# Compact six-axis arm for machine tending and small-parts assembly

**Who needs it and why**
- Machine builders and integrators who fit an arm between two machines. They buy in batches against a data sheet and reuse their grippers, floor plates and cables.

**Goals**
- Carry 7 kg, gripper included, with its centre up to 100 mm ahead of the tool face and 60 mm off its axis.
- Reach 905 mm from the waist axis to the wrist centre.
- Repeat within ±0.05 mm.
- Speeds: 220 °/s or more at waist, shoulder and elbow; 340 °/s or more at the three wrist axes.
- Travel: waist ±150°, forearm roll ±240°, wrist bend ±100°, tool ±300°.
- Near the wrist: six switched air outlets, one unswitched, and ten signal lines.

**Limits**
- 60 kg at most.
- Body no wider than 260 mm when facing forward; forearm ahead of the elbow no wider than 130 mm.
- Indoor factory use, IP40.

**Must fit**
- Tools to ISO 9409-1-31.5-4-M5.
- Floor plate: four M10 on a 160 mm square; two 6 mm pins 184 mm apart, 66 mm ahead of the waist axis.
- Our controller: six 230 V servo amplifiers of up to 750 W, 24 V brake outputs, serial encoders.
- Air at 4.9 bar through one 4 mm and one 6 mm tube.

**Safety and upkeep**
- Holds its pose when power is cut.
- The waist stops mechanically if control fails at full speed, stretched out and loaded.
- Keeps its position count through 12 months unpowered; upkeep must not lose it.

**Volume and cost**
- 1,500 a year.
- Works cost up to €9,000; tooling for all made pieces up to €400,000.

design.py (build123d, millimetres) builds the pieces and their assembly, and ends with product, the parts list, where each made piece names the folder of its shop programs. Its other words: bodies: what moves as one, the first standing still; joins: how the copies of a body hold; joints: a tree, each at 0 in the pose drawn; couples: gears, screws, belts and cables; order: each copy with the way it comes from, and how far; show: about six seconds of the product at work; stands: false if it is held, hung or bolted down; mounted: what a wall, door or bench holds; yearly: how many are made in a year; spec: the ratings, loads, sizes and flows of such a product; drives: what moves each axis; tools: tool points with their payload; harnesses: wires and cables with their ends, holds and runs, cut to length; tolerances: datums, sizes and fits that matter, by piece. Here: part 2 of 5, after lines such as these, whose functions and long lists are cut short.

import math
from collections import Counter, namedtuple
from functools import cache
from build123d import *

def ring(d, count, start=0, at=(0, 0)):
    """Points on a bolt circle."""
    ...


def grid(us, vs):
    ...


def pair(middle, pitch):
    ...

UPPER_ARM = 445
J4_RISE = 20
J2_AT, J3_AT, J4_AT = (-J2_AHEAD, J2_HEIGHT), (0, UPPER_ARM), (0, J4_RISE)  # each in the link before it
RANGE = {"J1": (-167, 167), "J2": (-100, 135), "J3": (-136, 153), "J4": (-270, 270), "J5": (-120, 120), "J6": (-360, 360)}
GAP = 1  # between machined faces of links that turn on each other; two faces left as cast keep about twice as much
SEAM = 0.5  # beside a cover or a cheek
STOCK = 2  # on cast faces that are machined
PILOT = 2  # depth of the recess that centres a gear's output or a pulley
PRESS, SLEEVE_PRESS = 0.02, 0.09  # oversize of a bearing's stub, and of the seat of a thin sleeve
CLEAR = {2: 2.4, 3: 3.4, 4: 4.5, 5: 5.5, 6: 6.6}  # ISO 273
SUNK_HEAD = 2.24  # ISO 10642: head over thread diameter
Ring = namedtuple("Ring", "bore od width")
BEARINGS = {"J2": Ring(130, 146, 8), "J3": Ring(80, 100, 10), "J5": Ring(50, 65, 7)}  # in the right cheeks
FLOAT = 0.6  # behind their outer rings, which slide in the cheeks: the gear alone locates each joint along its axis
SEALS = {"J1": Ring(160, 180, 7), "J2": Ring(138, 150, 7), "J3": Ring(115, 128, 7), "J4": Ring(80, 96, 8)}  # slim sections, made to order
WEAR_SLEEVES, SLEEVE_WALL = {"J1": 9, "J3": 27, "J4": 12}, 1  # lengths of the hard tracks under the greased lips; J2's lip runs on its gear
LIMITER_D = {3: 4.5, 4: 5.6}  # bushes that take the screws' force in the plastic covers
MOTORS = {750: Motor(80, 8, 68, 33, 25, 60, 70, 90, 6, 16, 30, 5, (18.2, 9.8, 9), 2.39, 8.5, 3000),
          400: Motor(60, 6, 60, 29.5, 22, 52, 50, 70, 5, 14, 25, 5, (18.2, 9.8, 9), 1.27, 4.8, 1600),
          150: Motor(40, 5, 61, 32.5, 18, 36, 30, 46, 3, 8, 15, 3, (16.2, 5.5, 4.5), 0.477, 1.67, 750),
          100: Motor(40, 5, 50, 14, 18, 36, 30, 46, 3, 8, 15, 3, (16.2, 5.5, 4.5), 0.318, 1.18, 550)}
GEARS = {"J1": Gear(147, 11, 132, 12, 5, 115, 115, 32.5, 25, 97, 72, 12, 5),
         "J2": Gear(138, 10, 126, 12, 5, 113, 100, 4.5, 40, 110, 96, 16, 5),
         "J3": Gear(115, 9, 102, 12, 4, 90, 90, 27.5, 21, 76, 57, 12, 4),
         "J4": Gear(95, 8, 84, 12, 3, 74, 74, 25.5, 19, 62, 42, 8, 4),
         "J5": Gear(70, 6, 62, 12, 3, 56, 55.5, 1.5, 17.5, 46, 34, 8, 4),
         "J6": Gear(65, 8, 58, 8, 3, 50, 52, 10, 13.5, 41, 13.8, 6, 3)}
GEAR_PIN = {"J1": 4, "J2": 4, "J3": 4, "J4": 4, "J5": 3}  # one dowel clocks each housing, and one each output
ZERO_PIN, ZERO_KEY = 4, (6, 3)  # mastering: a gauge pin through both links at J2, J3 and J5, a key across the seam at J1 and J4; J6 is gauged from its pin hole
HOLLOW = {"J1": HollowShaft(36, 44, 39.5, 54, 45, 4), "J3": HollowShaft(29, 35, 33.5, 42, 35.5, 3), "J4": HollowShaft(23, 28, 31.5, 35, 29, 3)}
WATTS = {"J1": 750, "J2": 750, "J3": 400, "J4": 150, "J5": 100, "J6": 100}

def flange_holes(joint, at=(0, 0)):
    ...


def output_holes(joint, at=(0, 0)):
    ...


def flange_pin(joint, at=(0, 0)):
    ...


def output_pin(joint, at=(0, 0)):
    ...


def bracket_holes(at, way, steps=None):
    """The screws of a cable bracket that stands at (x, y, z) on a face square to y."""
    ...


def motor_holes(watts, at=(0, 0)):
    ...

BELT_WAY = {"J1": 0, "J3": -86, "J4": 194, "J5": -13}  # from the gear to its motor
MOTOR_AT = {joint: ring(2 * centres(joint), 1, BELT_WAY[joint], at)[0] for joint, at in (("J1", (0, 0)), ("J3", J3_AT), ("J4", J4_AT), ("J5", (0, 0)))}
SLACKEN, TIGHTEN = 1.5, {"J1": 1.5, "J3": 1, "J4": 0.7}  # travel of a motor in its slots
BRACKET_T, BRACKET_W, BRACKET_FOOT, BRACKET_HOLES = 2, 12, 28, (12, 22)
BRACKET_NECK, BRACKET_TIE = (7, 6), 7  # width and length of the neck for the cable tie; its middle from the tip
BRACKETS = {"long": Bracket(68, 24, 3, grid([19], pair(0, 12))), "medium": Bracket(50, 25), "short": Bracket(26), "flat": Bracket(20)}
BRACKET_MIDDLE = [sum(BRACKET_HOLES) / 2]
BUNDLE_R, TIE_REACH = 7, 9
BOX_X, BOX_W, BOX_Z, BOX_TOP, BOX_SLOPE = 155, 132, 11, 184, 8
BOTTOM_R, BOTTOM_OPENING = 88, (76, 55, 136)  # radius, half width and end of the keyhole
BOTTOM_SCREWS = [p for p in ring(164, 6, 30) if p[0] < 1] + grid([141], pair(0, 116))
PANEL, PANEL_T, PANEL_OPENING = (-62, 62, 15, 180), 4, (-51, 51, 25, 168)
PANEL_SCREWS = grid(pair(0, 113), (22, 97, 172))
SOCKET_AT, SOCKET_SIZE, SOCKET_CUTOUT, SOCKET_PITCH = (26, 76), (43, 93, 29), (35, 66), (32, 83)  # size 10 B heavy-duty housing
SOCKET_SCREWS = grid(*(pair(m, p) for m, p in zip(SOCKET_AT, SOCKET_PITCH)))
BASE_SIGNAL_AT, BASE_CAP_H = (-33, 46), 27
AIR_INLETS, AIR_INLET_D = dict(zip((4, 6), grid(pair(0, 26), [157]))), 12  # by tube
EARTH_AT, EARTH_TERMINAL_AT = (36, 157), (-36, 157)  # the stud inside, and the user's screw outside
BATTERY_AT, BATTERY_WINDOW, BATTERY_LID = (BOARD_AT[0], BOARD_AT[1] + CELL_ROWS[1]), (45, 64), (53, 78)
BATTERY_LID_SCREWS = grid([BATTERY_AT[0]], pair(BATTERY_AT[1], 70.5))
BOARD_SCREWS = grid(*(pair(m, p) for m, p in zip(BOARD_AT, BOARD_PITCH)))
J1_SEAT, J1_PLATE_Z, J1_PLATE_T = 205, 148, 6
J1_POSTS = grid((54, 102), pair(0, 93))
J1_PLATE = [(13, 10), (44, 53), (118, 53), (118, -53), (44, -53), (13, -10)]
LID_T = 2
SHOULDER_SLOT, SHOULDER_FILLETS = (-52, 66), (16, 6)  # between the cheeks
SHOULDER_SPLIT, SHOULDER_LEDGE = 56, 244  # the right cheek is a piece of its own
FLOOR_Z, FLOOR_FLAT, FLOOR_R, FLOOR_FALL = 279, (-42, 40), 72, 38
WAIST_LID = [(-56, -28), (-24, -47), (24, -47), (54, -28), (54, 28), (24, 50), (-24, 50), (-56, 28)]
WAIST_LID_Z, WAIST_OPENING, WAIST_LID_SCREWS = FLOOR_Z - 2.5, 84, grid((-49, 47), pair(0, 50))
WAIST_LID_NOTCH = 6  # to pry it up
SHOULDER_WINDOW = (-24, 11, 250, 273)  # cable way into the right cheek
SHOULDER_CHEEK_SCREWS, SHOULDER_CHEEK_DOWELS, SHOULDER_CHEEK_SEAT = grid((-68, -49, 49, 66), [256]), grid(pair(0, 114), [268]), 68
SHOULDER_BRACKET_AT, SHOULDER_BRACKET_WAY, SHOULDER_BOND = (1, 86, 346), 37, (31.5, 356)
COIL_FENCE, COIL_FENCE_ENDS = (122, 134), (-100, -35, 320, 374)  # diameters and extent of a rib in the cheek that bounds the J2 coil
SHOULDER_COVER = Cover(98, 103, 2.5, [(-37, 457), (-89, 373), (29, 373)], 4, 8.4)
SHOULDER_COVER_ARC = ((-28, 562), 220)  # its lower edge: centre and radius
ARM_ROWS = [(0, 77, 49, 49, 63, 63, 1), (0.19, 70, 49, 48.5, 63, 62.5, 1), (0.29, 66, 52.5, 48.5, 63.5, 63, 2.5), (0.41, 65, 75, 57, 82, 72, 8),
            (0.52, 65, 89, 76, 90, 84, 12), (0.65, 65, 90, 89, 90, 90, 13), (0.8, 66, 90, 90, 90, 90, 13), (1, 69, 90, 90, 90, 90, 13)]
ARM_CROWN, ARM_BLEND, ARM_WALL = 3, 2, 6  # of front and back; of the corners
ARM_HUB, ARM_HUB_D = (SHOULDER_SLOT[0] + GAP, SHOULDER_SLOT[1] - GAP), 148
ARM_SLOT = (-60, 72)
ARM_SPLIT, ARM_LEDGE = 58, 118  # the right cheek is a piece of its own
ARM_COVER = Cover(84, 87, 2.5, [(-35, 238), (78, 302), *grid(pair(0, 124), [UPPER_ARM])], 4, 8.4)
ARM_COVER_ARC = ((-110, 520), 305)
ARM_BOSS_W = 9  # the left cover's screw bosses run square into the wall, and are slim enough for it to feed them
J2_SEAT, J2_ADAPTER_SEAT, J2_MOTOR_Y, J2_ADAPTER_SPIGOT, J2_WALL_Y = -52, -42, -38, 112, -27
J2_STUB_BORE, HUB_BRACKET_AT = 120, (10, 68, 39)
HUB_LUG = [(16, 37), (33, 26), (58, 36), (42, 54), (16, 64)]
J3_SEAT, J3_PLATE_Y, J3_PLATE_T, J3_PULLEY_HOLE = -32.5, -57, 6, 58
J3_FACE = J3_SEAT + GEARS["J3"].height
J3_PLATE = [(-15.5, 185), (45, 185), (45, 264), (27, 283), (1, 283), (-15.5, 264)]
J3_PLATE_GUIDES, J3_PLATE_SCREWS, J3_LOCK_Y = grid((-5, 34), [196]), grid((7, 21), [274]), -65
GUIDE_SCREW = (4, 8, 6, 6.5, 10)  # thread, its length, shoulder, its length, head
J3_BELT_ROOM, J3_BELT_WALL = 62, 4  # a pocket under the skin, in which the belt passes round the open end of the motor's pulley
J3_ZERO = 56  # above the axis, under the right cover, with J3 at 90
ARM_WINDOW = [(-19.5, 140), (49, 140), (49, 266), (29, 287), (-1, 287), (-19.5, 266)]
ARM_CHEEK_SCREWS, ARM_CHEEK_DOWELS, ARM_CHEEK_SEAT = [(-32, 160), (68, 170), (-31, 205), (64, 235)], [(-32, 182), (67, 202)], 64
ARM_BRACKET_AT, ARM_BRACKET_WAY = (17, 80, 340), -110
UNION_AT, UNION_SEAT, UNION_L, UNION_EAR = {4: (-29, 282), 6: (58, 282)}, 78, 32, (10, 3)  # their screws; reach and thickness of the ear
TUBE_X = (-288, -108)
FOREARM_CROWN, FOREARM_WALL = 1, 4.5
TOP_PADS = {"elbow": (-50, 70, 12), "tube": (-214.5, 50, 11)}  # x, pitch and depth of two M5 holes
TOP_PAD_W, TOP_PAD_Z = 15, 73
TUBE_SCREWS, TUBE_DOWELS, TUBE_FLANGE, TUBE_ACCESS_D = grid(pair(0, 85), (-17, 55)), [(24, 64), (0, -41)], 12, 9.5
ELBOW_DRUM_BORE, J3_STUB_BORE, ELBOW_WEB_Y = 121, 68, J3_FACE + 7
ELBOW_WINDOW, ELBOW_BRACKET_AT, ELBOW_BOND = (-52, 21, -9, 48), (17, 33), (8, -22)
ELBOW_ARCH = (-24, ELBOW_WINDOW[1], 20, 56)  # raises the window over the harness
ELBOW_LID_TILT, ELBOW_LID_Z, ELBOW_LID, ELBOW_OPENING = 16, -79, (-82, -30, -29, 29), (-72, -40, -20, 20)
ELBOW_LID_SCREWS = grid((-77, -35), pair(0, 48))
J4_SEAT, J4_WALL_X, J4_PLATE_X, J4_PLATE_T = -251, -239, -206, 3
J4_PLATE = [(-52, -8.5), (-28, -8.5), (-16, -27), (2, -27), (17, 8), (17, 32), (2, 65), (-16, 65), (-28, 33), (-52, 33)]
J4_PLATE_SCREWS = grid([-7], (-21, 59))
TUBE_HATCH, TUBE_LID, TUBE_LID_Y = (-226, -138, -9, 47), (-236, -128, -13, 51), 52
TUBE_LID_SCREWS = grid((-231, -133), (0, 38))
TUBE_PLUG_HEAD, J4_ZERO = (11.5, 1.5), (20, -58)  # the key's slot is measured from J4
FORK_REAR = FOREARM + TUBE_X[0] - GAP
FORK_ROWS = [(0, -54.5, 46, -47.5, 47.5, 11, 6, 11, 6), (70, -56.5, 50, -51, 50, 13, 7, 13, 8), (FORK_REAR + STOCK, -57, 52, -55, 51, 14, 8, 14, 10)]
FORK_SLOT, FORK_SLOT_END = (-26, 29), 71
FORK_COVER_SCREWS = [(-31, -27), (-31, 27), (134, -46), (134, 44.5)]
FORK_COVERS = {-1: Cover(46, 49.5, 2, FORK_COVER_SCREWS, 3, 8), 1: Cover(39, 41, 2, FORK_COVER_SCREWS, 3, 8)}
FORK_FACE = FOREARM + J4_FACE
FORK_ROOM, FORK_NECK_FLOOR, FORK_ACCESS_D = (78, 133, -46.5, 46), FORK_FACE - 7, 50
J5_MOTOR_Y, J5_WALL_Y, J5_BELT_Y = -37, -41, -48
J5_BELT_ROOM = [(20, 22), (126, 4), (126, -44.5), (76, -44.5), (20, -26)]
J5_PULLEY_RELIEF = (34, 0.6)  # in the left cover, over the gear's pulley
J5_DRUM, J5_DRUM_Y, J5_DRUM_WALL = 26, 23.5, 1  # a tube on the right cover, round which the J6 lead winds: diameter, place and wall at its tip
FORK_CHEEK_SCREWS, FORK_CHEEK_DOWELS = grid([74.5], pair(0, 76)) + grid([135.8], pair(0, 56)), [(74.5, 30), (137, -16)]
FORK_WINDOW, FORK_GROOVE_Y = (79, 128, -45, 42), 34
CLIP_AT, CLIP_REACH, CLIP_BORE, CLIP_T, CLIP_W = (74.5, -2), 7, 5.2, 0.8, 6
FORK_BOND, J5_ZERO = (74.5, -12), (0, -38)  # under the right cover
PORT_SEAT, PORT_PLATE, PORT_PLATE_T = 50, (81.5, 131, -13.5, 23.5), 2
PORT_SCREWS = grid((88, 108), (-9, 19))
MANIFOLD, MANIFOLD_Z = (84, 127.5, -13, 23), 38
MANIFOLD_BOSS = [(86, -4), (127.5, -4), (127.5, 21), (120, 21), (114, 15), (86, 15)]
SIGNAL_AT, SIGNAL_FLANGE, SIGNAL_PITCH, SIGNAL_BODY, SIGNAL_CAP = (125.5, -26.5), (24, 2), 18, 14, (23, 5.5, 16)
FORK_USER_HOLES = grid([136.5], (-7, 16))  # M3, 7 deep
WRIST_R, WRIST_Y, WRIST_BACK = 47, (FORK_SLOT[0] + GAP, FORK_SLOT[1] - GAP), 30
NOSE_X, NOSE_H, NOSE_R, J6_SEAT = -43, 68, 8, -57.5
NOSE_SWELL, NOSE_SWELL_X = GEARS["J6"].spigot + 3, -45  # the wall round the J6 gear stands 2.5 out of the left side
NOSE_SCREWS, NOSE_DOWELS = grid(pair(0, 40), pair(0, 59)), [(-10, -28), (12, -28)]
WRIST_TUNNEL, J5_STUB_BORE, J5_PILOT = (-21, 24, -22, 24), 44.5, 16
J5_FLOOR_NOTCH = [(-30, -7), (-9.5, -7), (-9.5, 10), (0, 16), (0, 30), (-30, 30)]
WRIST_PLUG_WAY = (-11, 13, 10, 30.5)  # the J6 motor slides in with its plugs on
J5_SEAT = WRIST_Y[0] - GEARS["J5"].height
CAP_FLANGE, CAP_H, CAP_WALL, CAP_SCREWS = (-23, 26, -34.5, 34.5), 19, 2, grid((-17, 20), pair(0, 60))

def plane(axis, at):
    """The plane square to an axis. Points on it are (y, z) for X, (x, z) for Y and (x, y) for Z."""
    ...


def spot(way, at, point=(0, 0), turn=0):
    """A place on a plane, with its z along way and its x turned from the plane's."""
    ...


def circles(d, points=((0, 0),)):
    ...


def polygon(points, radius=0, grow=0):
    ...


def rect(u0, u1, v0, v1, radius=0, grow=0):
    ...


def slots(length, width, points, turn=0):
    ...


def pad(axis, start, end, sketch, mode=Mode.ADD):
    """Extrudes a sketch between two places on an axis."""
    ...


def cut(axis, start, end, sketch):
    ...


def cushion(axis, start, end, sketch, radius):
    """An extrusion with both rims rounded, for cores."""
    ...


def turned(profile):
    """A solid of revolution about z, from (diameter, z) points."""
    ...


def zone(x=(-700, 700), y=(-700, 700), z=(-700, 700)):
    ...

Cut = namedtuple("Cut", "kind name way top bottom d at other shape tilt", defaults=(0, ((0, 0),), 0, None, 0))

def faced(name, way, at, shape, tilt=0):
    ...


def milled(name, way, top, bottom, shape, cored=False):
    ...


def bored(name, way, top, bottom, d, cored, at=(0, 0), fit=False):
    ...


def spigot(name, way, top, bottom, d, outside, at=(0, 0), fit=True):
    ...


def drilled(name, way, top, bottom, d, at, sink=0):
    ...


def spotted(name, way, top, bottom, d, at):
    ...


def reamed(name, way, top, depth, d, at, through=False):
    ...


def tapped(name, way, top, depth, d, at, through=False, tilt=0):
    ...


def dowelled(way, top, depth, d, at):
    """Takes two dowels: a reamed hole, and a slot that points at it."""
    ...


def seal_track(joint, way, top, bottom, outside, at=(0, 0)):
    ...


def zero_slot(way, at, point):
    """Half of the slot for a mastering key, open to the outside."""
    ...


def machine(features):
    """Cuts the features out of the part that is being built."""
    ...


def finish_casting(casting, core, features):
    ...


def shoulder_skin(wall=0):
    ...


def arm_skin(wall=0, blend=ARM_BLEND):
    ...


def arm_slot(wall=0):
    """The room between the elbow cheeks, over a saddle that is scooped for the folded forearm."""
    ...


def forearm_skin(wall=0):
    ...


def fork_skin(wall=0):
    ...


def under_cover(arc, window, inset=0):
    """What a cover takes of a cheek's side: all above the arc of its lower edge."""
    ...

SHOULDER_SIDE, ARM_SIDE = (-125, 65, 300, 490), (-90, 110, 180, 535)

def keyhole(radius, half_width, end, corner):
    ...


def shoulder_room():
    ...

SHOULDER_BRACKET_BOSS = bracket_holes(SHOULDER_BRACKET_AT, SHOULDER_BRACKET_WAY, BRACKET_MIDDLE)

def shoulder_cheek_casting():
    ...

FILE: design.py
@cache
def shoulder_cheek_core():
    bearing, y = BEARINGS["J2"], SHOULDER_BRACKET_AT[1]
    inside = SHOULDER_SLOT[1] + bearing.width + 4
    with BuildPart() as part:
        add(shoulder_room())
        pad("Y", inside, 130, polygon([(-40, 251), (40, 251), (40, 270), (120, 270), (120, 500), (-120, 500), (-120, 270), (-40, 270)], 5), Mode.INTERSECT)
        pad("Y", SHOULDER_SPLIT - 20, inside + 5, rect(SHOULDER_WINDOW[0] - 4, 38, SHOULDER_WINDOW[2], SHOULDER_WINDOW[3] + 1, 5))
        pad("Y", SHOULDER_SLOT[1] + 5, inside + 5, rect(SHOULDER_WINDOW[0], 30, 260, 305, 5))
        pad("Y", SHOULDER_SPLIT - 20, inside + 3, circles(bearing.bore - 2, [J2_AT]))
        for u, v in SHOULDER_COVER.screws:
            out = math.degrees(math.atan2(v - J2_AT[1], u - J2_AT[0]))
            cut("Y", SHOULDER_COVER.seam - 13, 130, slots(31, 11, ring(20, 1, out, (u, v)), out))
        cut("Y", inside - 1, y + STOCK, slots(21, 11, SHOULDER_BRACKET_BOSS, SHOULDER_BRACKET_WAY) + circles(9, [SHOULDER_BOND]))
        cut("Y", inside - 1, y - 1, slots(45, 15, ring(29, 1, -10, SHOULDER_BRACKET_BOSS[0]), -10))  # ties both bosses to the wall
        cut("Y", inside - 1, 130, (circles(COIL_FENCE[1], [J2_AT]) - circles(COIL_FENCE[0], [J2_AT])) & rect(*COIL_FENCE_ENDS))
    return part.part


J2_SEAT_FLOOR = SHOULDER_SLOT[1] + BEARINGS["J2"].width + FLOAT
SHOULDER_CHEEK_CUTS = [
    faced("joint face", "-Y", SHOULDER_SPLIT, rect(-105, 105, SHOULDER_LEDGE - 5, FLOOR_Z + 5)),
    bored("bearing seat", "-Y", SHOULDER_SLOT[1], J2_SEAT_FLOOR, BEARINGS["J2"].od, BEARINGS["J2"].bore - 2, J2_AT, fit=True),
    bored("relief for the inner ring", "-Y", J2_SEAT_FLOOR, J2_SEAT_FLOOR + SEAM, BEARINGS["J2"].od - 6, BEARINGS["J2"].bore - 2, J2_AT),
    drilled("cheek", "-Y", SHOULDER_SPLIT, SHOULDER_CHEEK_SEAT, CLEAR[6], SHOULDER_CHEEK_SCREWS),
    *dowelled("-Y", SHOULDER_SPLIT, 8.5, 6, SHOULDER_CHEEK_DOWELS),
    faced("lower end", "-Z", SHOULDER_LEDGE + SEAM, rect(-105, 105, SHOULDER_SPLIT - 5, 113)),
    milled("cover seat", "+Y", 119, SHOULDER_COVER.seam, under_cover(SHOULDER_COVER_ARC, SHOULDER_SIDE), cored=True),
    spotted("screw wells", "+Y", 108, SHOULDER_CHEEK_SEAT, 11, SHOULDER_CHEEK_SCREWS),
    tapped("cover", "+Y", SHOULDER_COVER.seam, 8.5, 4, SHOULDER_COVER.screws),
    milled("bracket seat", "+Y", SHOULDER_BRACKET_AT[1] + STOCK, SHOULDER_BRACKET_AT[1], slots(23, 13, SHOULDER_BRACKET_BOSS, SHOULDER_BRACKET_WAY)),
    spotted("earth seat", "+Y", SHOULDER_BRACKET_AT[1] + STOCK, SHOULDER_BRACKET_AT[1], 9.5, [SHOULDER_BOND]),
    tapped("cable bracket and earth", "+Y", SHOULDER_BRACKET_AT[1], 8, 4, bracket_holes(SHOULDER_BRACKET_AT, SHOULDER_BRACKET_WAY) + [SHOULDER_BOND]),
]


def make_shoulder_cheek():
    return finish_casting(shoulder_cheek_casting(), shoulder_cheek_core(), SHOULDER_CHEEK_CUTS)


# ================================================================ upper arm
@cache
def arm_shape():
    return arm_skin() - arm_slot()


@cache
def arm_room():
    return arm_skin(ARM_WALL) - arm_slot(ARM_WALL - 0.5)


@cache
def upper_arm_casting():
    with BuildPart() as part:
        add(arm_shape())
        add(zone(y=(ARM_SPLIT + STOCK, 200), z=(ARM_LEDGE + STOCK, 600)), mode=Mode.SUBTRACT)
        cut("Y", -ARM_COVER.seam - STOCK, -130, under_cover(ARM_COVER_ARC, ARM_SIDE, STOCK))
        pad("Y", ARM_HUB[0] - STOCK, ARM_HUB[1] + STOCK, circles(ARM_HUB_D))
        pad("Y", ARM_HUB[1], SHOULDER_SLOT[1] + BEARINGS["J2"].width + SEAM, circles(BEARINGS["J2"].bore + 2 * STOCK))
        pad("Y", ARM_SLOT[0] - 2, J3_SEAT + STOCK, circles(SEALS["J3"].bore + 2 * STOCK, [J3_AT]))
    return part.part


@cache
def upper_arm_core():
    belt_floor = ARM_SLOT[0] - ARM_WALL
    with BuildPart() as pocket:
        pad("Y", belt_floor, -130, circles(J3_BELT_ROOM, [MOTOR_AT["J3"]]))
        add(arm_skin(J3_BELT_WALL), mode=Mode.INTERSECT)
    with BuildPart() as part:
        add(arm_room())
        add(zone(y=(ARM_SPLIT - 11, 200), z=(ARM_LEDGE - 10, 600)), mode=Mode.SUBTRACT)
        cut("Y", -80, J2_WALL_Y, circles(ARM_HUB_D + 8))
        cut("Y", belt_floor, J3_PLATE_Y + STOCK, rect(-80, 120, 172, 325))  # bulkhead for the J3 motor
        cut("Y", HUB_BRACKET_AT[1] - 12, 80, polygon(HUB_LUG, 4))
        cut("Y", -60, -130, slots(ARM_BOSS_W + ARM_WALL, ARM_BOSS_W, [(x + math.copysign(ARM_WALL / 2, x), z) for x, z in ARM_COVER.screws]))
        pad("Y", ARM_HUB[0] - 25, 0, circles(J2_ADAPTER_SPIGOT - 2 * STOCK))
        pad("Y", 20, HUB_BRACKET_AT[1] + STOCK, circles(J2_STUB_BORE - 2 * STOCK) - polygon(HUB_LUG, 4))
        pad("Y", HUB_BRACKET_AT[1] + STOCK, 100, circles(J2_STUB_BORE - 2 * STOCK))
        pad("Y", 30, ARM_SPLIT + 25, polygon(ARM_WINDOW, 10.5, grow=1))
        pad("Y", -30, 32, polygon(J3_PLATE, 10.5, grow=3.4))  # way in for the J3 motor plate
        pad("Y", belt_floor - 4, J3_PLATE_Y + 6, circles(J3_PULLEY_HOLE, [MOTOR_AT["J3"]]))
        add(pocket.part)
        pad("Y", belt_floor - 4, J3_SEAT + 25, circles(GEARS["J3"].spigot - 2 * STOCK, [J3_AT]))
    return part.part


J2_STUB_END = SHOULDER_SLOT[1] + BEARINGS["J2"].width
UPPER_ARM_CUTS = [
    faced("stub end", "+Y", J2_STUB_END, circles(ARM_HUB_D)),
    spigot("bearing stub", "+Y", J2_STUB_END, SHOULDER_SLOT[1], BEARINGS["J2"].bore + PRESS, ARM_HUB_D + 2),
    spigot("bearing shoulder", "+Y", SHOULDER_SLOT[1], ARM_HUB[1], BEARINGS["J2"].bore + 6, ARM_HUB_D + 2, fit=False),
    bored("cable way", "+Y", J2_STUB_END, HUB_BRACKET_AT[1], J2_STUB_BORE, MOTORS[750].square - 2),
    tapped("cable bracket", "+Y", HUB_BRACKET_AT[1], 12, 4, bracket_holes(HUB_BRACKET_AT, 0), through=True),
    milled("cheek seat", "+Y", J2_STUB_END, ARM_SPLIT, rect(-70, 110, ARM_LEDGE, 325, 11), cored=True),
    tapped("cheek", "+Y", ARM_SPLIT, 11, 6, ARM_CHEEK_SCREWS, through=True),
    reamed("cheek dowels", "+Y", ARM_SPLIT, 11, 6, ARM_CHEEK_DOWELS, through=True),
    milled("motor plate seat", "+Y", J3_PLATE_Y + STOCK, J3_PLATE_Y, polygon(J3_PLATE, 10.5, grow=3)),
    tapped("motor plate guides", "+Y", J3_PLATE_Y, J3_PLATE_Y - ARM_SLOT[0] + ARM_WALL, GUIDE_SCREW[0], J3_PLATE_GUIDES, through=True),
    faced("J3 gear seat", "+Y", J3_SEAT, circles(SEALS["J3"].od, [J3_AT])),
    seal_track("J3", "+Y", J3_SEAT, ARM_SLOT[0] + SEAM, SEALS["J3"].bore + 8, J3_AT),
    bored("J3 gear pilot", "+Y", J3_SEAT, ARM_SLOT[0] - ARM_WALL - 1, GEARS["J3"].spigot, GEARS["J3"].spigot - 2 * STOCK, J3_AT, fit=True),
    tapped("J3 gear", "+Y", J3_SEAT, 12.5, 4, flange_holes("J3", J3_AT)),
    reamed("J3 dowel", "+Y", J3_SEAT, 5, GEAR_PIN["J3"], flange_pin("J3", J3_AT)),
    faced("hub face", "-Y", ARM_HUB[0], circles(ARM_HUB_D + 2)),
    bored("adapter seat", "-Y", ARM_HUB[0], J2_ADAPTER_SEAT, GEARS["J2"].od + 1, J2_ADAPTER_SPIGOT - 2 * STOCK),
    bored("adapter pilot", "-Y", J2_ADAPTER_SEAT, J2_WALL_Y + 1, J2_ADAPTER_SPIGOT, J2_ADAPTER_SPIGOT - 2 * STOCK, fit=True),
    tapped("J2 gear", "-Y", J2_ADAPTER_SEAT, J2_WALL_Y - J2_ADAPTER_SEAT, 5, flange_holes("J2"), through=True),
    reamed("J2 dowel", "-Y", J2_ADAPTER_SEAT, 8, GEAR_PIN["J2"], flange_pin("J2")),
    milled("cover seat", "-Y", -105, -ARM_COVER.seam, under_cover(ARM_COVER_ARC, ARM_SIDE), cored=True),
    milled("seat of the motor plate's screws", "-Y", J3_LOCK_Y - STOCK, J3_LOCK_Y, rect(*pair(14, 28), *pair(J3_PLATE_SCREWS[0][1], 15), 4.5)),
    milled("slots for the motor plate's screws", "-Y", J3_LOCK_Y, J3_PLATE_Y + 0.5, slots(CLEAR[5] + 2 * SLACKEN, CLEAR[5], J3_PLATE_SCREWS, BELT_WAY["J3"])),
    tapped("cover", "-Y", -ARM_COVER.seam, 8.2, 4, ARM_COVER.screws),
]


def make_upper_arm():
    return finish_casting(upper_arm_casting(), upper_arm_core(), UPPER_ARM_CUTS)


ARM_BRACKET_BOSS = bracket_holes(ARM_BRACKET_AT, ARM_BRACKET_WAY, BRACKET_MIDDLE)


@cache
def arm_cheek_casting():
    with BuildPart() as part:
        add(arm_shape())
        add(zone(y=(ARM_SPLIT - STOCK, 200), z=(ARM_LEDGE + SEAM - STOCK, 600)), mode=Mode.INTERSECT)
        cut("Y", ARM_COVER.seam + STOCK, 130, under_cover(ARM_COVER_ARC, ARM_SIDE, STOCK))
        pad("Y", ARM_SPLIT - STOCK, ARM_SLOT[1] + 2, circles(2 * ARM_ROWS[-1][1] - 1, [J3_AT]))
    return part.part


@cache
def arm_cheek_core():
    with BuildPart() as part:
        add(arm_room())
        pad("Y", ARM_CHEEK_SEAT, 130, polygon([(-19, 150), (52, 150), (52, 250), (120, 250), (120, 540), (-90, 540), (-90, 255), (-19, 255)], 6), Mode.INTERSECT)
        pad("Y", ARM_SPLIT - 25, ARM_CHEEK_SEAT + 2, rect(-21, 47, 146, 268, 10))
        pad("Y", ARM_SPLIT - 25, ARM_COVER.seam, circles(BEARINGS["J3"].od - 8, [J3_AT]))
        cut("Y", 60, 130, circles(13, ARM_COVER.screws))
        cut("Y", 60, ARM_BRACKET_AT[1] + STOCK, slots(24, 13, ARM_BRACKET_BOSS, ARM_BRACKET_WAY))
        cut("Y", 60, UNION_SEAT + STOCK, circles(9, UNION_AT.values()))
    return part.part


J3_BEARING_Y = ARM_SPLIT + 1
ARM_CHEEK_CUTS = [
    faced("joint face", "-Y", ARM_SPLIT, rect(-75, 95, ARM_LEDGE - 5, 520)),
    faced("bearing boss", "-Y", J3_BEARING_Y, rect(*pair(0, 150), *pair(UPPER_ARM, 150))),
    bored("bearing seat", "-Y", J3_BEARING_Y, J3_BEARING_Y + BEARINGS["J3"].width + FLOAT, BEARINGS["J3"].od, BEARINGS["J3"].od - 8, J3_AT, fit=True),
    milled("lower end", "-Y", ARM_SPLIT - STOCK, 72, rect(-75, 110, ARM_LEDGE - 25, ARM_LEDGE + SEAM, 11), cored=True),
    drilled("cheek", "-Y", ARM_SPLIT, ARM_CHEEK_SEAT, CLEAR[6], ARM_CHEEK_SCREWS),
    *dowelled("-Y", ARM_SPLIT, 8, 6, ARM_CHEEK_DOWELS),
    reamed("zero pin", "-Y", J3_BEARING_Y, ARM_SLOT[1] + ARM_WALL - J3_BEARING_Y, ZERO_PIN, [(0, UPPER_ARM + J3_ZERO)], through=True),
    milled("cover seat", "+Y", 105, ARM_COVER.seam, under_cover(ARM_COVER_ARC, ARM_SIDE), cored=True),
    spotted("screw wells", "+Y", 98, ARM_CHEEK_SEAT, 11, ARM_CHEEK_SCREWS),
    tapped("cover", "+Y", ARM_COVER.seam, 8.2, 4, ARM_COVER.screws),
    spotted("bracket seat", "+Y", ARM_BRACKET_AT[1] + STOCK, ARM_BRACKET_AT[1], 28, ARM_BRACKET_BOSS),
    tapped("cable bracket", "+Y", ARM_BRACKET_AT[1], 5, 4, bracket_holes(ARM_BRACKET_AT, ARM_BRACKET_WAY)),
    spotted("union seats", "+Y", UNION_SEAT + STOCK, UNION_SEAT, 11, list(UNION_AT.values())),
    tapped("hose unions", "+Y", UNION_SEAT, 7, 3, list(UNION_AT.values())),
]


def make_arm_cheek():
    return finish_casting(arm_cheek_casting(), arm_cheek_core(), ARM_CHEEK_CUTS)


# ================================================================ elbow housing and forearm tube
def top_pad(link):
    x, pitch, _ = TOP_PADS[link]
    loft([plane("Z", z) * slots(pitch + TOP_PAD_W + grow, TOP_PAD_W + grow, [(x, 0)], 90).face() for z, grow in ((TOP_PAD_Z - 9, 2), (TOP_PAD_Z + STOCK, -0.5))])


def top_pad_cuts(link):
    x, pitch, depth = TOP_PADS[link]
    return [faced("user pad", "+Z", TOP_PAD_Z, rect(*pair(x, TOP_PAD_W), *pair(0, pitch + TOP_PAD_W), grow=2)),
            tapped("user pad", "+Z", TOP_PAD_Z, depth, 5, grid([x], pair(0, pitch)))]


@cache
def elbow_housing_casting():
    with BuildPart() as lid_pad:
        pad("Z", ELBOW_LID_Z - STOCK, ELBOW_LID_Z + 6, rect(*ELBOW_LID, 6, grow=1))
    with BuildPart() as part:
        add(forearm_skin())
        add(zone(x=(TUBE_X[1] - STOCK, 100)), mode=Mode.INTERSECT)
        pad("Y", 50, J3_BEARING_Y + BEARINGS["J3"].width + STOCK, circles(BEARINGS["J3"].bore + 7))
        top_pad("elbow")
        add(Rot(0, ELBOW_LID_TILT, 0) * lid_pad.part)
    return part.part


@cache
def elbow_housing_core():
    x, pitch, depth = TOP_PADS["elbow"]
    with BuildPart() as hatch:
        pad("Z", ELBOW_LID_Z - 20, ELBOW_LID_Z + 12, rect(*ELBOW_OPENING, 6))
    with BuildPart() as part:
        add(forearm_skin(FOREARM_WALL))
        add(zone(x=(TUBE_X[1] + TUBE_FLANGE, 100)), mode=Mode.INTERSECT)
        add(cushion("Y", -80, ELBOW_WEB_Y + STOCK, circles(ELBOW_DRUM_BORE + 20), 1.5), mode=Mode.SUBTRACT)
        cut("Z", TOP_PAD_Z - depth - 6, TOP_PAD_Z, circles(14, grid([x], pair(0, pitch))))
        pad("Y", 20, 95, circles(J3_STUB_BORE - 2 * STOCK))
        pad("X", TUBE_X[1] - 25, TUBE_X[1] + TUBE_FLANGE + 5, rect(*ELBOW_WINDOW, 8) + rect(*ELBOW_ARCH, 12))
        add(Rot(0, ELBOW_LID_TILT, 0) * hatch.part)
        add(cushion("Y", -85, J3_FACE - PILOT - STOCK, circles(ELBOW_DRUM_BORE), 3))
    return part.part


J3_STUB_END = J3_BEARING_Y + BEARINGS["J3"].width
J3_SEAL_Y = -56

ELBOW_HOUSING_CUTS = [
    bored("seal seat", "-Y", ARM_SLOT[0], J3_SEAL_Y + SEALS["J3"].width, SEALS["J3"].od, ELBOW_DRUM_BORE, fit=True),
    bored("floor of the drum", "-Y", J3_FACE - PILOT - STOCK, J3_FACE - PILOT, GEARS["J3"].body + 6, 0),
    bored("output pilot", "-Y", J3_FACE - PILOT, J3_FACE, GEARS["J3"].output, 0, fit=True),
    spotted("room for the gear's shaft", "-Y", J3_FACE, J3_FACE + 2, HOLLOW["J3"].shaft + 5, [(0, 0)]),
    drilled("J3 output", "-Y", J3_FACE, ELBOW_WEB_Y + STOCK, CLEAR[4], output_holes("J3")),
    reamed("J3 dowel", "-Y", J3_FACE, 5, GEAR_PIN["J3"], output_pin("J3")),
    faced("stub end", "+Y", J3_STUB_END, circles(BEARINGS["J3"].od)),
    spigot("bearing stub", "+Y", J3_STUB_END, J3_BEARING_Y, BEARINGS["J3"].bore + PRESS, BEARINGS["J3"].bore + 10),
    bored("cable way", "+Y", J3_STUB_END, 49, J3_STUB_BORE, J3_STUB_BORE - 2 * STOCK, fit=True),
    spotted("J3 screw seats", "+Y", ELBOW_WEB_Y + STOCK, ELBOW_WEB_Y, 8.5, output_holes("J3")),
    reamed("zero pin", "+Y", ARM_SPLIT, 7, ZERO_PIN, [(0, J3_ZERO)], through=True),
    faced("tube joint", "-X", TUBE_X[1], rect(-62, 62, -54, 76)),
    tapped("tube", "-X", TUBE_X[1], TUBE_FLANGE, 5, TUBE_SCREWS, through=True),
    reamed("tube dowels", "-X", TUBE_X[1], 8, 6, TUBE_DOWELS),
    tapped("cable bracket and earth", "-X", TUBE_X[1], 8, 4, grid([ELBOW_BRACKET_AT[0] + u for u in BRACKET_HOLES], [ELBOW_BRACKET_AT[1]]) + [ELBOW_BOND]),
    *top_pad_cuts("elbow"),
    faced("lid seat", "-Z", ELBOW_LID_Z, rect(*ELBOW_LID, grow=2), ELBOW_LID_TILT),
    tapped("lid", "-Z", ELBOW_LID_Z, 8, 3, ELBOW_LID_SCREWS, through=True, tilt=ELBOW_LID_TILT),
]


def make_elbow_housing():
    return finish_casting(elbow_housing_casting(), elbow_housing_core(), ELBOW_HOUSING_CUTS)


@cache
def forearm_tube_casting():
    with BuildPart() as part:
        add(forearm_skin())
        add(zone(x=(-400, TUBE_X[1] + STOCK)), mode=Mode.INTERSECT)
        top_pad("tube")
    return part.part


@cache
def forearm_tube_core():
    with BuildPart() as part:
        add(forearm_skin(FOREARM_WALL - 0.5))
        add(zone(x=(J4_WALL_X, TUBE_X[1] + 20)), mode=Mode.INTERSECT)
        lugs = [rect(*sorted((y - math.copysign(6.5, y), 2 * y)), *sorted((z - math.copysign(6.5, z), z + math.copysign(40, z))), 6) for y, z in TUBE_SCREWS]
        for lug in lugs + [slots(24, 13, [(y, z + math.copysign(6, z)) for y, z in TUBE_DOWELS], 90)]:
            cut("X", TUBE_X[1] - TUBE_FLANGE - STOCK, TUBE_X[1] + 30, lug)
        cut("X", J4_WALL_X - 5, J4_PLATE_X + STOCK, rect(-32, 32, 53, 80, 4) + rect(-16, 2, -50, -15, 4))  # ribs for the motor plate
        cut("Y", TUBE_LID_Y - 3.5, 70, rect(J4_WALL_X - 9, *TUBE_LID[1:], 6, grow=3))  # frame of the hatch
        cut("Y", TUBE_LID_Y - 6, 70, slots(20, 11, TUBE_LID_SCREWS))
        pad("Y", 35, 78, rect(*TUBE_HATCH, 8))
        pad("X", TUBE_X[0] - 25, J4_SEAT - STOCK, circles(SEALS["J4"].od - 2 * STOCK, [J4_AT]))
        pad("X", J4_SEAT - 5, J4_WALL_X, circles(GEARS["J4"].spigot - 2 * STOCK, [J4_AT]))
        pad("X", J4_WALL_X, J4_SEAT + GEARS["J4"].depth + 2, circles(GEARS["J4"].spigot + 3, [J4_AT]))
    return part.part


FOREARM_TUBE_CUTS = [
    faced("elbow joint", "+X", TUBE_X[1], rect(-62, 62, -54, 76)),
    *dowelled("+X", TUBE_X[1], 8.5, 6, TUBE_DOWELS),
    drilled("tube", "+X", TUBE_X[1], TUBE_X[1] - TUBE_FLANGE - STOCK, CLEAR[5], TUBE_SCREWS),
    Cut("backface", "screw seats", "+X", TUBE_X[1] - TUBE_FLANGE, TUBE_X[1] - TUBE_FLANGE - 3, 30, [(y - math.copysign(7.2, y), z - math.copysign(7.2, z)) for y, z in TUBE_SCREWS]),
    milled("motor plate seat", "+X", J4_PLATE_X + STOCK, J4_PLATE_X, rect(-30, 16, -30, 66, 10.5)),
    tapped("motor plate", "+X", J4_PLATE_X, 8.5, 4, J4_PLATE_SCREWS),
    faced("front face", "-X", TUBE_X[0], rect(-62, 58, -40, 76)),
    bored("seal seat and gear seat", "-X", TUBE_X[0], J4_SEAT - STOCK, SEALS["J4"].od, SEALS["J4"].od - 2 * STOCK, J4_AT, fit=True),
    bored("gear seat", "-X", J4_SEAT - STOCK, J4_SEAT, SEALS["J4"].od, GEARS["J4"].spigot - 2 * STOCK, J4_AT),
    bored("gear pilot", "-X", J4_SEAT, J4_WALL_X + 1, GEARS["J4"].spigot, GEARS["J4"].spigot - 2 * STOCK, J4_AT, fit=True),
    spotted("way for the tube's screws", "-X", TUBE_X[0], J4_WALL_X + 1, TUBE_ACCESS_D, TUBE_SCREWS),
    spotted("seats of the plugs' heads", "-X", TUBE_X[0], TUBE_X[0] + TUBE_PLUG_HEAD[1], TUBE_PLUG_HEAD[0], TUBE_SCREWS),
    zero_slot("-X", TUBE_X[0], (J4_ZERO[0], J4_RISE + J4_ZERO[1])),
    tapped("gear", "-X", J4_SEAT, 9, 3, flange_holes("J4", J4_AT)),
    reamed("gear dowel", "-X", J4_SEAT, 5, GEAR_PIN["J4"], flange_pin("J4", J4_AT)),
    milled("lid seat", "+Y", TUBE_LID_Y + 6, TUBE_LID_Y, rect(*TUBE_LID, 5.5, grow=SEAM), cored=True),
    tapped("lid", "+Y", TUBE_LID_Y, 6, 3, TUBE_LID_SCREWS, through=True),
    *top_pad_cuts("tube"),
]


def make_forearm_tube():
    return finish_casting(forearm_tube_casting(), forearm_tube_core(), FOREARM_TUBE_CUTS)


# ================================================================ wrist fork
def scallops():
    """Room in both cheeks for the J6 gear's rim at the ends of J5's travel."""
    rim = turned([(0, -J6_SEAT - 3), (GEARS["J6"].od + 4, -J6_SEAT - 3), (GEARS["J6"].od + 4, 90), (0, 90)])
    return [Rot(0, hand * (RANGE["J5"][1] + 2) - 90, 0) * rim for hand in (-1, 1)]


@cache
def wrist_fork_casting():
    with BuildPart() as part:
        add(fork_skin())
        add(zone(y=(-FORK_COVERS[-1].seam - STOCK, FORK_SLOT[1] + STOCK)), mode=Mode.INTERSECT)
        cut("Z", -70, 70, rect(-80, FORK_SLOT_END - STOCK, FORK_SLOT[0] + STOCK, 60, 2))
        add(scallops(), mode=Mode.SUBTRACT)
        pad("X", FORK_REAR, FORK_FACE + PILOT + STOCK, circles(SEALS["J4"].bore + 2 * (STOCK - SLEEVE_WALL)))
    return part.part


@cache
def wrist_fork_core():
    with BuildPart() as part:
        pad("Y", J5_MOTOR_Y + STOCK, FORK_SLOT[1] + 25, rect(*FORK_ROOM, 8, grow=-1.5))
        pad("X", FORK_SLOT_END - 20, FORK_NECK_FLOOR - STOCK, circles(FORK_ACCESS_D - 2 * STOCK))
        pad("Y", -70, 0, circles(GEARS["J5"].body - 2 * STOCK))
    return part.part


SIGNAL_SCREWS = grid(*(pair(m, SIGNAL_PITCH) for m in SIGNAL_AT))
SWELL_TRACK = [2 * (width - NOSE_SWELL_X - GAP) for width in (0, 16)]
WRIST_FORK_CUTS = [
    milled("cheek seat", "+Y", FORK_SLOT[1] + STOCK, FORK_SLOT[1], rect(FORK_SLOT_END - 12, FORK_REAR, -70, 70, 8.5)),
    milled("room for the wrist", "+Y", FORK_SLOT[1], FORK_SLOT[0], rect(-80, FORK_SLOT_END, -80, 80, 11), cored=True),
    Cut("ring", "the swell of the J6 adapter", "+Y", FORK_SLOT[0], -NOSE_SWELL / 2 - GAP, SWELL_TRACK[0], other=SWELL_TRACK[1]),
    milled("motor room", "+Y", FORK_SLOT[1], J5_MOTOR_Y, rect(*FORK_ROOM, 8.5), cored=True),
    milled("manifold seat", "+Y", FORK_SLOT[1], MANIFOLD[2] - 2, rect(*FORK_ROOM[:2], 28, FORK_ROOM[3], 5.2), cored=True),
    tapped("cheek", "+Y", FORK_SLOT[1], 7, 3, FORK_CHEEK_SCREWS),
    reamed("cheek dowels", "+Y", FORK_SLOT[1], 5, 3, FORK_CHEEK_DOWELS),
    spotted("relief for the tips of the clip's and the earth screw", "+Y", FORK_SLOT[1], FORK_SLOT[1] - 1.5, 4, [CLIP_AT, FORK_BOND]),
    faced("cover seat", "-Y", -FORK_COVERS[-1].seam, rect(-52, FORK_REAR + 5, -58, 56)),
    milled("belt room", "-Y", -FORK_COVERS[-1].seam, J5_WALL_Y, polygon(J5_BELT_ROOM, 5.5)),
    bored("gear seat", "-Y", -FORK_COVERS[-1].seam, J5_SEAT + GEARS["J5"].flange, GEARS["J5"].od + 1, GEARS["J5"].body - 2 * STOCK),
    bored("gear pilot", "-Y", J5_SEAT + GEARS["J5"].flange, FORK_SLOT[0] + 1, GEARS["J5"].body, GEARS["J5"].body - 2 * STOCK, fit=True),
    tapped("gear", "-Y", J5_SEAT + GEARS["J5"].flange, 7, 3, flange_holes("J5")),
    reamed("gear dowel", "-Y", J5_SEAT + GEARS["J5"].flange, 4, GEAR_PIN["J5"], flange_pin("J5")),
    milled("slot for the motor's pilot", "-Y", J5_WALL_Y, J5_MOTOR_Y + 0.5, slots(MOTORS[100].pilot + 2.2, MOTORS[100].pilot + 0.2, [MOTOR_AT["J5"]])),
    milled("slots for the motor's screws", "-Y", J5_WALL_Y, J5_MOTOR_Y + 0.5, slots(CLEAR[3] + 2, CLEAR[3], motor_holes(100, MOTOR_AT["J5"]))),
    tapped("cover", "-Y", -FORK_COVERS[-1].seam, 7.5, 3, FORK_COVER_SCREWS),
    faced("neck end", "+X", FORK_FACE + PILOT, circles(SEALS["J4"].od)),
    seal_track("J4", "+X", FORK_FACE + PILOT, FORK_REAR, 156),
    zero_slot("+X", FORK_REAR, J4_ZERO),
    bored("output pilot", "+X", FORK_FACE + PILOT, FORK_FACE, GEARS["J4"].output, 0, fit=True),
    spotted("room for the gear's shaft", "+X", FORK_FACE, FORK_FACE - 1.5, HOLLOW["J4"].shaft + 4, [(0, 0)]),
    reamed("cable guide seat", "+X", FORK_FACE - 1.5, 7.5, HOLLOW["J4"].bore - 2, [(0, 0)], through=True),
    drilled("J4 output", "+X", FORK_FACE, FORK_NECK_FLOOR, CLEAR[4], output_holes("J4")),
    reamed("J4 dowel", "+X", FORK_FACE, FORK_FACE - FORK_NECK_FLOOR, GEAR_PIN["J4"], output_pin("J4"), through=True),
    spotted("way for the J4 screws", "-X", FORK_SLOT_END, FORK_NECK_FLOOR, FORK_ACCESS_D, [(0, 0)]),
    milled("seat of port plate and socket", "+Z", 53, PORT_SEAT, polygon([(81, -14), (112.5, -14), (112.5, -39.5), (146, -39.5), (146, 24), (81, 24)], 3.2)),
    milled("manifold window", "+Z", PORT_SEAT, FORK_ROOM[3] - 0.5, polygon(MANIFOLD_BOSS, 2.6, grow=0.2)),
    drilled("port plate", "+Z", PORT_SEAT, FORK_ROOM[3], CLEAR[3], PORT_SCREWS),
    spotted("signal socket", "+Z", PORT_SEAT, FORK_ROOM[3] - 8, SIGNAL_BODY + 0.5, [SIGNAL_AT]),
    tapped("signal socket", "+Z", PORT_SEAT, 5, 3, SIGNAL_SCREWS),
    tapped("user holes", "+Z", PORT_SEAT, 7, 3, FORK_USER_HOLES),
]


def make_wrist_fork():
    return finish_casting(wrist_fork_casting(), wrist_fork_core(), WRIST_FORK_CUTS)


@cache
def fork_cheek_casting():
    with BuildPart() as part:
        add(fork_skin())
        add(zone(y=(FORK_SLOT[1] - STOCK, FORK_COVERS[1].seam + STOCK)), mode=Mode.INTERSECT)
        add(scallops(), mode=Mode.SUBTRACT)
    return part.part


@cache
def fork_cheek_core():
    with BuildPart() as part:
        pad("Y", 10, 55, rect(*FORK_WINDOW, 6) + circles(BEARINGS["J5"].od - 10))
    return part.part


J5_BEARING_Y = FORK_SLOT[1] + SEAM
J5_STUB_END = J5_BEARING_Y + BEARINGS["J5"].width
FORK_CHEEK_CUTS = [
    faced("inner face", "-Y", FORK_SLOT[1], rect(-52, FORK_REAR + 5, -58, 56)),
    bored("cable way", "-Y", FORK_SLOT[1], FORK_COVERS[1].seam + 0.5, BEARINGS["J5"].od - 6, BEARINGS["J5"].od - 10),
    bored("bearing seat", "-Y", FORK_SLOT[1], J5_STUB_END + FLOAT, BEARINGS["J5"].od, BEARINGS["J5"].od - 6, fit=True),
    drilled("cheek", "-Y", FORK_SLOT[1], FORK_COVERS[1].seam, CLEAR[3], FORK_CHEEK_SCREWS),
    *dowelled("-Y", FORK_SLOT[1], 5.5, 3, FORK_CHEEK_DOWELS),
    reamed("zero pin", "-Y", FORK_SLOT[1], FORK_COVERS[1].seam - FORK_SLOT[1], ZERO_PIN, [J5_ZERO], through=True),
    faced("cover seat", "+Y", FORK_COVERS[1].seam, rect(-52, FORK_REAR + 5, -58, 56)),
    milled("cable groove", "+Y", FORK_COVERS[1].seam, FORK_GROOVE_Y, rect(36, FORK_WINDOW[0] + 8, -18, 18, 5.5)),
    tapped("cable clip and earth", "+Y", FORK_GROOVE_Y, FORK_GROOVE_Y - FORK_SLOT[1], 3, [CLIP_AT, FORK_BOND], through=True),
    tapped("cover", "+Y", FORK_COVERS[1].seam, 7, 3, FORK_COVER_SCREWS),
    faced("rear end", "+X", FORK_REAR - SEAM, rect(24, 44, -58, 56)),
]


def make_fork_cheek():
    return finish_casting(fork_cheek_casting(), fork_cheek_core(), FORK_CHEEK_CUTS)


# ================================================================ wrist
def nose_outline(grow=0):
    return rect(WRIST_Y[0] - grow, WRIST_Y[1] + grow, *pair(0, NOSE_H), NOSE_R + grow)


@cache
def wrist_housing_casting():
    left, right = WRIST_Y[0] - STOCK, WRIST_Y[1] + STOCK
    with BuildPart() as part:
        add(spot("+Y", 0) * turned([(0, left), (2 * WRIST_R - 0.5, left), (2 * WRIST_R + 1, 0), (2 * WRIST_R - 0.5, right), (0, right)]))
        pad("X", NOSE_X - STOCK, 0, nose_outline(1))
        add(zone(x=(NOSE_X - STOCK, WRIST_BACK + STOCK)), mode=Mode.INTERSECT)
        pad("Y", right, J5_STUB_END + STOCK, circles(BEARINGS["J5"].bore + 2 * STOCK))
    return part.part


@cache
def wrist_housing_core():
    floor = WRIST_TUNNEL[0] - 1
    with BuildPart() as part:
        add(cushion("Y", floor, WRIST_TUNNEL[1], circles(2 * WRIST_R - 10), 3))
        add(zone(x=(NOSE_X + 14, WRIST_BACK - 11)), mode=Mode.INTERSECT)
        pad("X", NOSE_X - 22, WRIST_BACK + 22, rect(*WRIST_TUNNEL, 4))
        pad("X", NOSE_X - 22, 0, rect(floor, *WRIST_TUNNEL[1:], 4))
        cut("Y", floor, WRIST_TUNNEL[0] + STOCK, circles(J5_STUB_BORE - 1))
        pad("X", NOSE_X - 22, WRIST_BACK + 22, rect(*WRIST_PLUG_WAY, 4))
        pad("Y", 0, 55, circles(J5_STUB_BORE - 2 * STOCK))
    return part.part


WRIST_HOUSING_CUTS = [
    faced("gear side", "-Y", WRIST_Y[0], rect(-50, 36, -50, 50)),
    reamed("J5 dowel", "-Y", WRIST_Y[0], WRIST_TUNNEL[0] - WRIST_Y[0], GEAR_PIN["J5"], output_pin("J5"), through=True),
    faced("stub end", "+Y", J5_STUB_END, circles(BEARINGS["J5"].od)),
    spigot("bearing stub", "+Y", J5_STUB_END, J5_BEARING_Y, BEARINGS["J5"].bore + PRESS, BEARINGS["J5"].bore + 8),
    spigot("right side", "+Y", J5_BEARING_Y + SEAM, WRIST_Y[1], BEARINGS["J5"].bore + 5, 120, fit=False),
    bored("cable way", "+Y", J5_STUB_END, WRIST_TUNNEL[1] - 3, J5_STUB_BORE, J5_STUB_BORE - 2 * STOCK, fit=True),
    spotted("J5 screw seat", "+Y", WRIST_TUNNEL[1], WRIST_TUNNEL[0], J5_STUB_BORE - 0.5, [(0, 0)]),
    reamed("output pilot", "+Y", WRIST_TUNNEL[0], WRIST_TUNNEL[0] - WRIST_Y[0], J5_PILOT, [(0, 0)], through=True),
    drilled("J5 output", "+Y", WRIST_TUNNEL[0], WRIST_Y[0], CLEAR[4], output_holes("J5"), sink=4 * SUNK_HEAD),
    reamed("zero pin", "+Y", WRIST_Y[1], 5, ZERO_PIN, [J5_ZERO], through=True),
    faced("nose", "-X", NOSE_X, rect(*WRIST_Y, *pair(0, NOSE_H), grow=4)),
    tapped("adapter", "-X", NOSE_X, 7.5, 3, NOSE_SCREWS),
    reamed("adapter dowels", "-X", NOSE_X, 5, 3, NOSE_DOWELS),
    faced("cap seat", "+X", WRIST_BACK, rect(*WRIST_Y, -40, 40, grow=4)),
    tapped("cap", "+X", WRIST_BACK, 7, 3, CAP_SCREWS),
]


def make_wrist_housing():
    return finish_casting(wrist_housing_casting(), wrist_housing_core(), WRIST_HOUSING_CUTS)


# ================================================================ moulded covers: each is its outer body less its room
def cover_bodies(skin, cover, hand, outer_limit, inner_limit):
    """hand is -1 for the left side. The screws lie in drafted wells; the limits end the cover where the link's skin goes on."""
    way, rise, well = "+Y" if hand > 0 else "-Y", cover.seat - cover.seam, cover.recess
    pin = turned([(0, -1), (LIMITER_D[cover.screw], -1), (LIMITER_D[cover.screw], rise), (well - 0.6, rise), (well + 1.4, rise + 20), (0, rise + 20)])
    boss = turned([(0, -2), (well + 2.2, -2), (well + 4.4, rise + 20), (0, rise + 20)])
    bodies = []
    for wall, limit, feature in ((0, outer_limit, pin), (cover.wall, inner_limit, boss)):
        with BuildPart() as part:
            add(skin(wall))
            add(limit & zone(y=(hand * cover.seam, hand * 200)), mode=Mode.INTERSECT)
            add([spot(way, hand * cover.seam, point) * feature for point in cover.screws], mode=Mode.SUBTRACT)
        bodies.append(part.solids().sort_by(SortBy.VOLUME)[-1])
    return bodies


def arc_limit(arc, cover, hand):
    d = 2 * (arc[1] - SEAM)
    return spot("+Y" if hand > 0 else "-Y", hand * cover.seam, arc[0], 90) * turned([(0, -1), (d, -1), (d - 1.6, 30), (0, 30)])


@cache
def shoulder_cover_bodies(hand):
    limit = arc_limit(SHOULDER_COVER_ARC, SHOULDER_COVER, hand)
    return cover_bodies(shoulder_skin, SHOULDER_COVER, hand, limit, limit)


@cache
def arm_cover_bodies(hand):
    limit = arc_limit(ARM_COVER_ARC, ARM_COVER, hand)
    return cover_bodies(arm_skin, ARM_COVER, hand, limit, limit)


@cache
def fork_cover_bodies(hand):
    cover = FORK_COVERS[hand]
    outer, inner = (Pos(FORK_REAR - wall, hand * cover.seam, 0) * Rot(0, 0, hand * 1.5) * zone(x=(-300, 0)) for wall in (0, cover.wall))
    body, room = cover_bodies(fork_skin, cover, hand, outer, inner)
    if hand < 0:
        with BuildPart() as relieved:
            add(fork_skin(cover.wall - J5_PULLEY_RELIEF[1]))
            extrude(plane("Y", -cover.seam) * circles(J5_PULLEY_RELIEF[0]), 12, taper=10, mode=Mode.INTERSECT)
            add(room)
        room = relieved.part
    else:
        top, bore = FORK_ROWS[0][2], J5_DRUM - 2 * J5_DRUM_WALL
        drum = spot("+Y", 0) * turned([(bore, J5_DRUM_Y), (J5_DRUM, J5_DRUM_Y), (J5_DRUM + 0.8, top), (bore - 0.4, top)])
        body, room = body + drum, room - drum
    return body, room


@cache
def wrist_cap_bodies():
    bodies = []
    for wall in (0, CAP_WALL):
        with BuildPart() as part:
            extrude(plane("X", WRIST_BACK) * rect(CAP_FLANGE[0] + 0.5, CAP_FLANGE[1] - 0.5, -26, 26, 8 - wall, grow=-wall), CAP_H - wall, taper=4)
            fillet(part.faces().sort_by(Axis.X)[-1].edges(), 5 - wall)
            if not wall:
                pad("X", WRIST_BACK, WRIST_BACK + CAP_WALL, rect(*CAP_FLANGE, 4) - circles(LIMITER_D[3], CAP_SCREWS))
        bodies.append(part.part)
    return bodies


def moulding(outer, room):
    with BuildPart() as part:
        add(outer)
        add(room, mode=Mode.SUBTRACT)
    return part.part


def make_left_shoulder_cover():
    return moulding(*shoulder_cover_bodies(-1))


def make_right_shoulder_cover():
    return moulding(*shoulder_cover_bodies(1))


def make_left_arm_cover():
    return moulding(*arm_cover_bodies(-1))


def make_right_arm_cover():
    return moulding(*arm_cover_bodies(1))


def make_left_fork_cover():
    return moulding(*fork_cover_bodies(-1))


def make_right_fork_cover():
    return moulding(*fork_cover_bodies(1))


def make_wrist_cap():
    return moulding(*wrist_cap_bodies())


# ================================================================ sheet pieces, lying on z = 0
def sheet(sketch, thickness, features=()):
    with BuildPart() as part:
        extrude(sketch, thickness)
        if features:
            machine(features)
    return part.part


def make_bottom_plate():
    return sheet(keyhole(BOTTOM_R, BOX_W / 2 - 2, BOX_X - 3, 8) - circles(CLEAR[4], BOTTOM_SCREWS), LID_T)


BASE_SIGNAL_SCREWS = grid(*(pair(m, SIGNAL_PITCH) for m in BASE_SIGNAL_AT))
CONNECTOR_PANEL_CUTS = [tapped("main socket and earth", "+Z", PANEL_T, PANEL_T, 4, SOCKET_SCREWS + [EARTH_AT, EARTH_TERMINAL_AT], through=True),
                        tapped("signal socket, standoffs and battery lid", "+Z", PANEL_T, PANEL_T, 3, BASE_SIGNAL_SCREWS + BOARD_SCREWS + BATTERY_LID_SCREWS, through=True)]


def battery_outline(size, radius):
    return rect(*pair(BATTERY_AT[0], size[0]), *pair(BATTERY_AT[1], size[1]), radius)


def make_connector_panel():
    with BuildSketch() as blank:
        add(rect(*PANEL, 5))
        for opening in (rect(*pair(SOCKET_AT[0], SOCKET_CUTOUT[0]), *pair(SOCKET_AT[1], SOCKET_CUTOUT[1]), 2), circles(SIGNAL_BODY + 0.5, [BASE_SIGNAL_AT]),
                        circles(AIR_INLET_D + 0.4, AIR_INLETS.values()), circles(CLEAR[4], PANEL_SCREWS), battery_outline(BATTERY_WINDOW, 1)):
            add(opening, mode=Mode.SUBTRACT)
    return sheet(blank.sketch, PANEL_T, CONNECTOR_PANEL_CUTS)


def make_battery_lid():
    return sheet(battery_outline(BATTERY_LID, 4) - circles(CLEAR[3], BATTERY_LID_SCREWS), LID_T)


def make_waist_lid():
    return sheet(polygon(WAIST_LID, 6) - circles(CLEAR[3], WAIST_LID_SCREWS) - circles(WAIST_LID_NOTCH, [(WAIST_LID[0][0], 0)]), LID_T)


def make_elbow_lid():
    return sheet(rect(*ELBOW_LID, 5) - circles(CLEAR[3], ELBOW_LID_SCREWS), LID_T)


def make_tube_lid():
    return sheet(rect(*TUBE_LID, 5) - circles(CLEAR[3], TUBE_LID_SCREWS), LID_T)


def motor_plate_blank(joint, corners, screws, width):
    """The slots run along the belt, which the motor tightens by sliding."""
    with BuildSketch() as blank:
        add(polygon(corners, MOTORS[WATTS[joint]].screw + 1))
        add(circles(MOTORS[WATTS[joint]].pilot + 0.3, [MOTOR_AT[joint]]), mode=Mode.SUBTRACT)
        middles = [ring(SLACKEN - TIGHTEN[joint], 1, BELT_WAY[joint], screw)[0] for screw in screws]
        add(slots(width + SLACKEN + TIGHTEN[joint], width, middles, BELT_WAY[joint]), mode=Mode.SUBTRACT)
    return blank.sketch


J1_MOTOR_PLATE_CUTS = [tapped("motor", "+Z", J1_PLATE_T, J1_PLATE_T, 6, motor_holes(750, MOTOR_AT["J1"]), through=True),
                       tapped("cable bracket", "+Z", J1_PLATE_T, J1_PLATE_T, 4, [(BUNDLE_R + u, v) for u, v in BRACKETS["long"].holes], through=True)]
J3_MOTOR_PLATE_CUTS = [tapped("motor and locking screws", "+Z", J3_PLATE_T, J3_PLATE_T, 5, motor_holes(400, MOTOR_AT["J3"]) + J3_PLATE_SCREWS, through=True)]
J4_GUIDE = Ring(19, HOLLOW["J4"].bore - 2, 73)


def make_j1_motor_plate():
    return sheet(motor_plate_blank("J1", J1_PLATE, J1_POSTS, CLEAR[5]), J1_PLATE_T, J1_MOTOR_PLATE_CUTS)


def make_j3_motor_plate():
    return sheet(motor_plate_blank("J3", J3_PLATE, J3_PLATE_GUIDES, GUIDE_SCREW[2] + 0.3), J3_PLATE_T, J3_MOTOR_PLATE_CUTS)


def make_j4_motor_plate():
    blank = motor_plate_blank("J4", J4_PLATE, J4_PLATE_SCREWS, CLEAR[4])
    return sheet(blank - circles(CLEAR[3], motor_holes(150, MOTOR_AT["J4"])) - circles(J4_GUIDE.od + 2 * SLACKEN + 2, [J4_AT]), J4_PLATE_T)


def bracket_blank(bracket, tongue):
    """A strip with two screw holes at +x. It tapers to a neck for the cable tie near its other end."""
    taper = [(2 * BRACKET_TIE - tongue, BRACKET_W / 2), (bracket.leg - 14 - tongue, bracket.root / 2)] * (bracket.root > BRACKET_W)
    side = [(-tongue, BRACKET_W / 2), *taper, (BRACKET_FOOT, bracket.root / 2)]
    with BuildSketch() as blank:
        add(polygon(side + [(x, -y) for x, y in side[::-1]], 1.5))
        with Locations(*grid([BRACKET_TIE - tongue], pair(0, BRACKET_W + BRACKET_NECK[0]))):
            RectangleRounded(BRACKET_NECK[1], BRACKET_W, 1, mode=Mode.SUBTRACT)
        add(circles(CLEAR[4], bracket.holes), mode=Mode.SUBTRACT)
    return blank.sketch


def angle_bracket(bracket):
    leg, root, t, _ = bracket
    blank = bracket_blank(bracket, leg)
    with BuildPart() as part:
        pad("Z", 0, t, blank & rect(2 * t, 100, -20, 20))
        revolve(plane("X", 2 * t) * rect(*pair(0, root), 0, t), Axis((2 * t, 0, -t), (0, -1, 0)), 90)
        extrude(Rot(0, -90, 0) * (blank & rect(-leg, -t, -20, 20)), t, dir=(1, 0, 0))
    return part.part


def make_long_cable_bracket():
    return angle_bracket(BRACKETS["long"])


def make_medium_cable_bracket():
    return angle_bracket(BRACKETS["medium"])


def make_short_cable_bracket():
    return angle_bracket(BRACKETS["short"])


def make_flat_cable_bracket():
    return sheet(bracket_blank(BRACKETS["flat"], BRACKETS["flat"].leg), BRACKET_T)


def make_j5_cable_floor():
    """It closes the wrist's stub under the coil. The tie mount and the leads to the motor lie in its notch."""
    return sheet(circles(J5_STUB_BORE - 1) - polygon(J5_FLOOR_NOTCH, 2), LID_T)
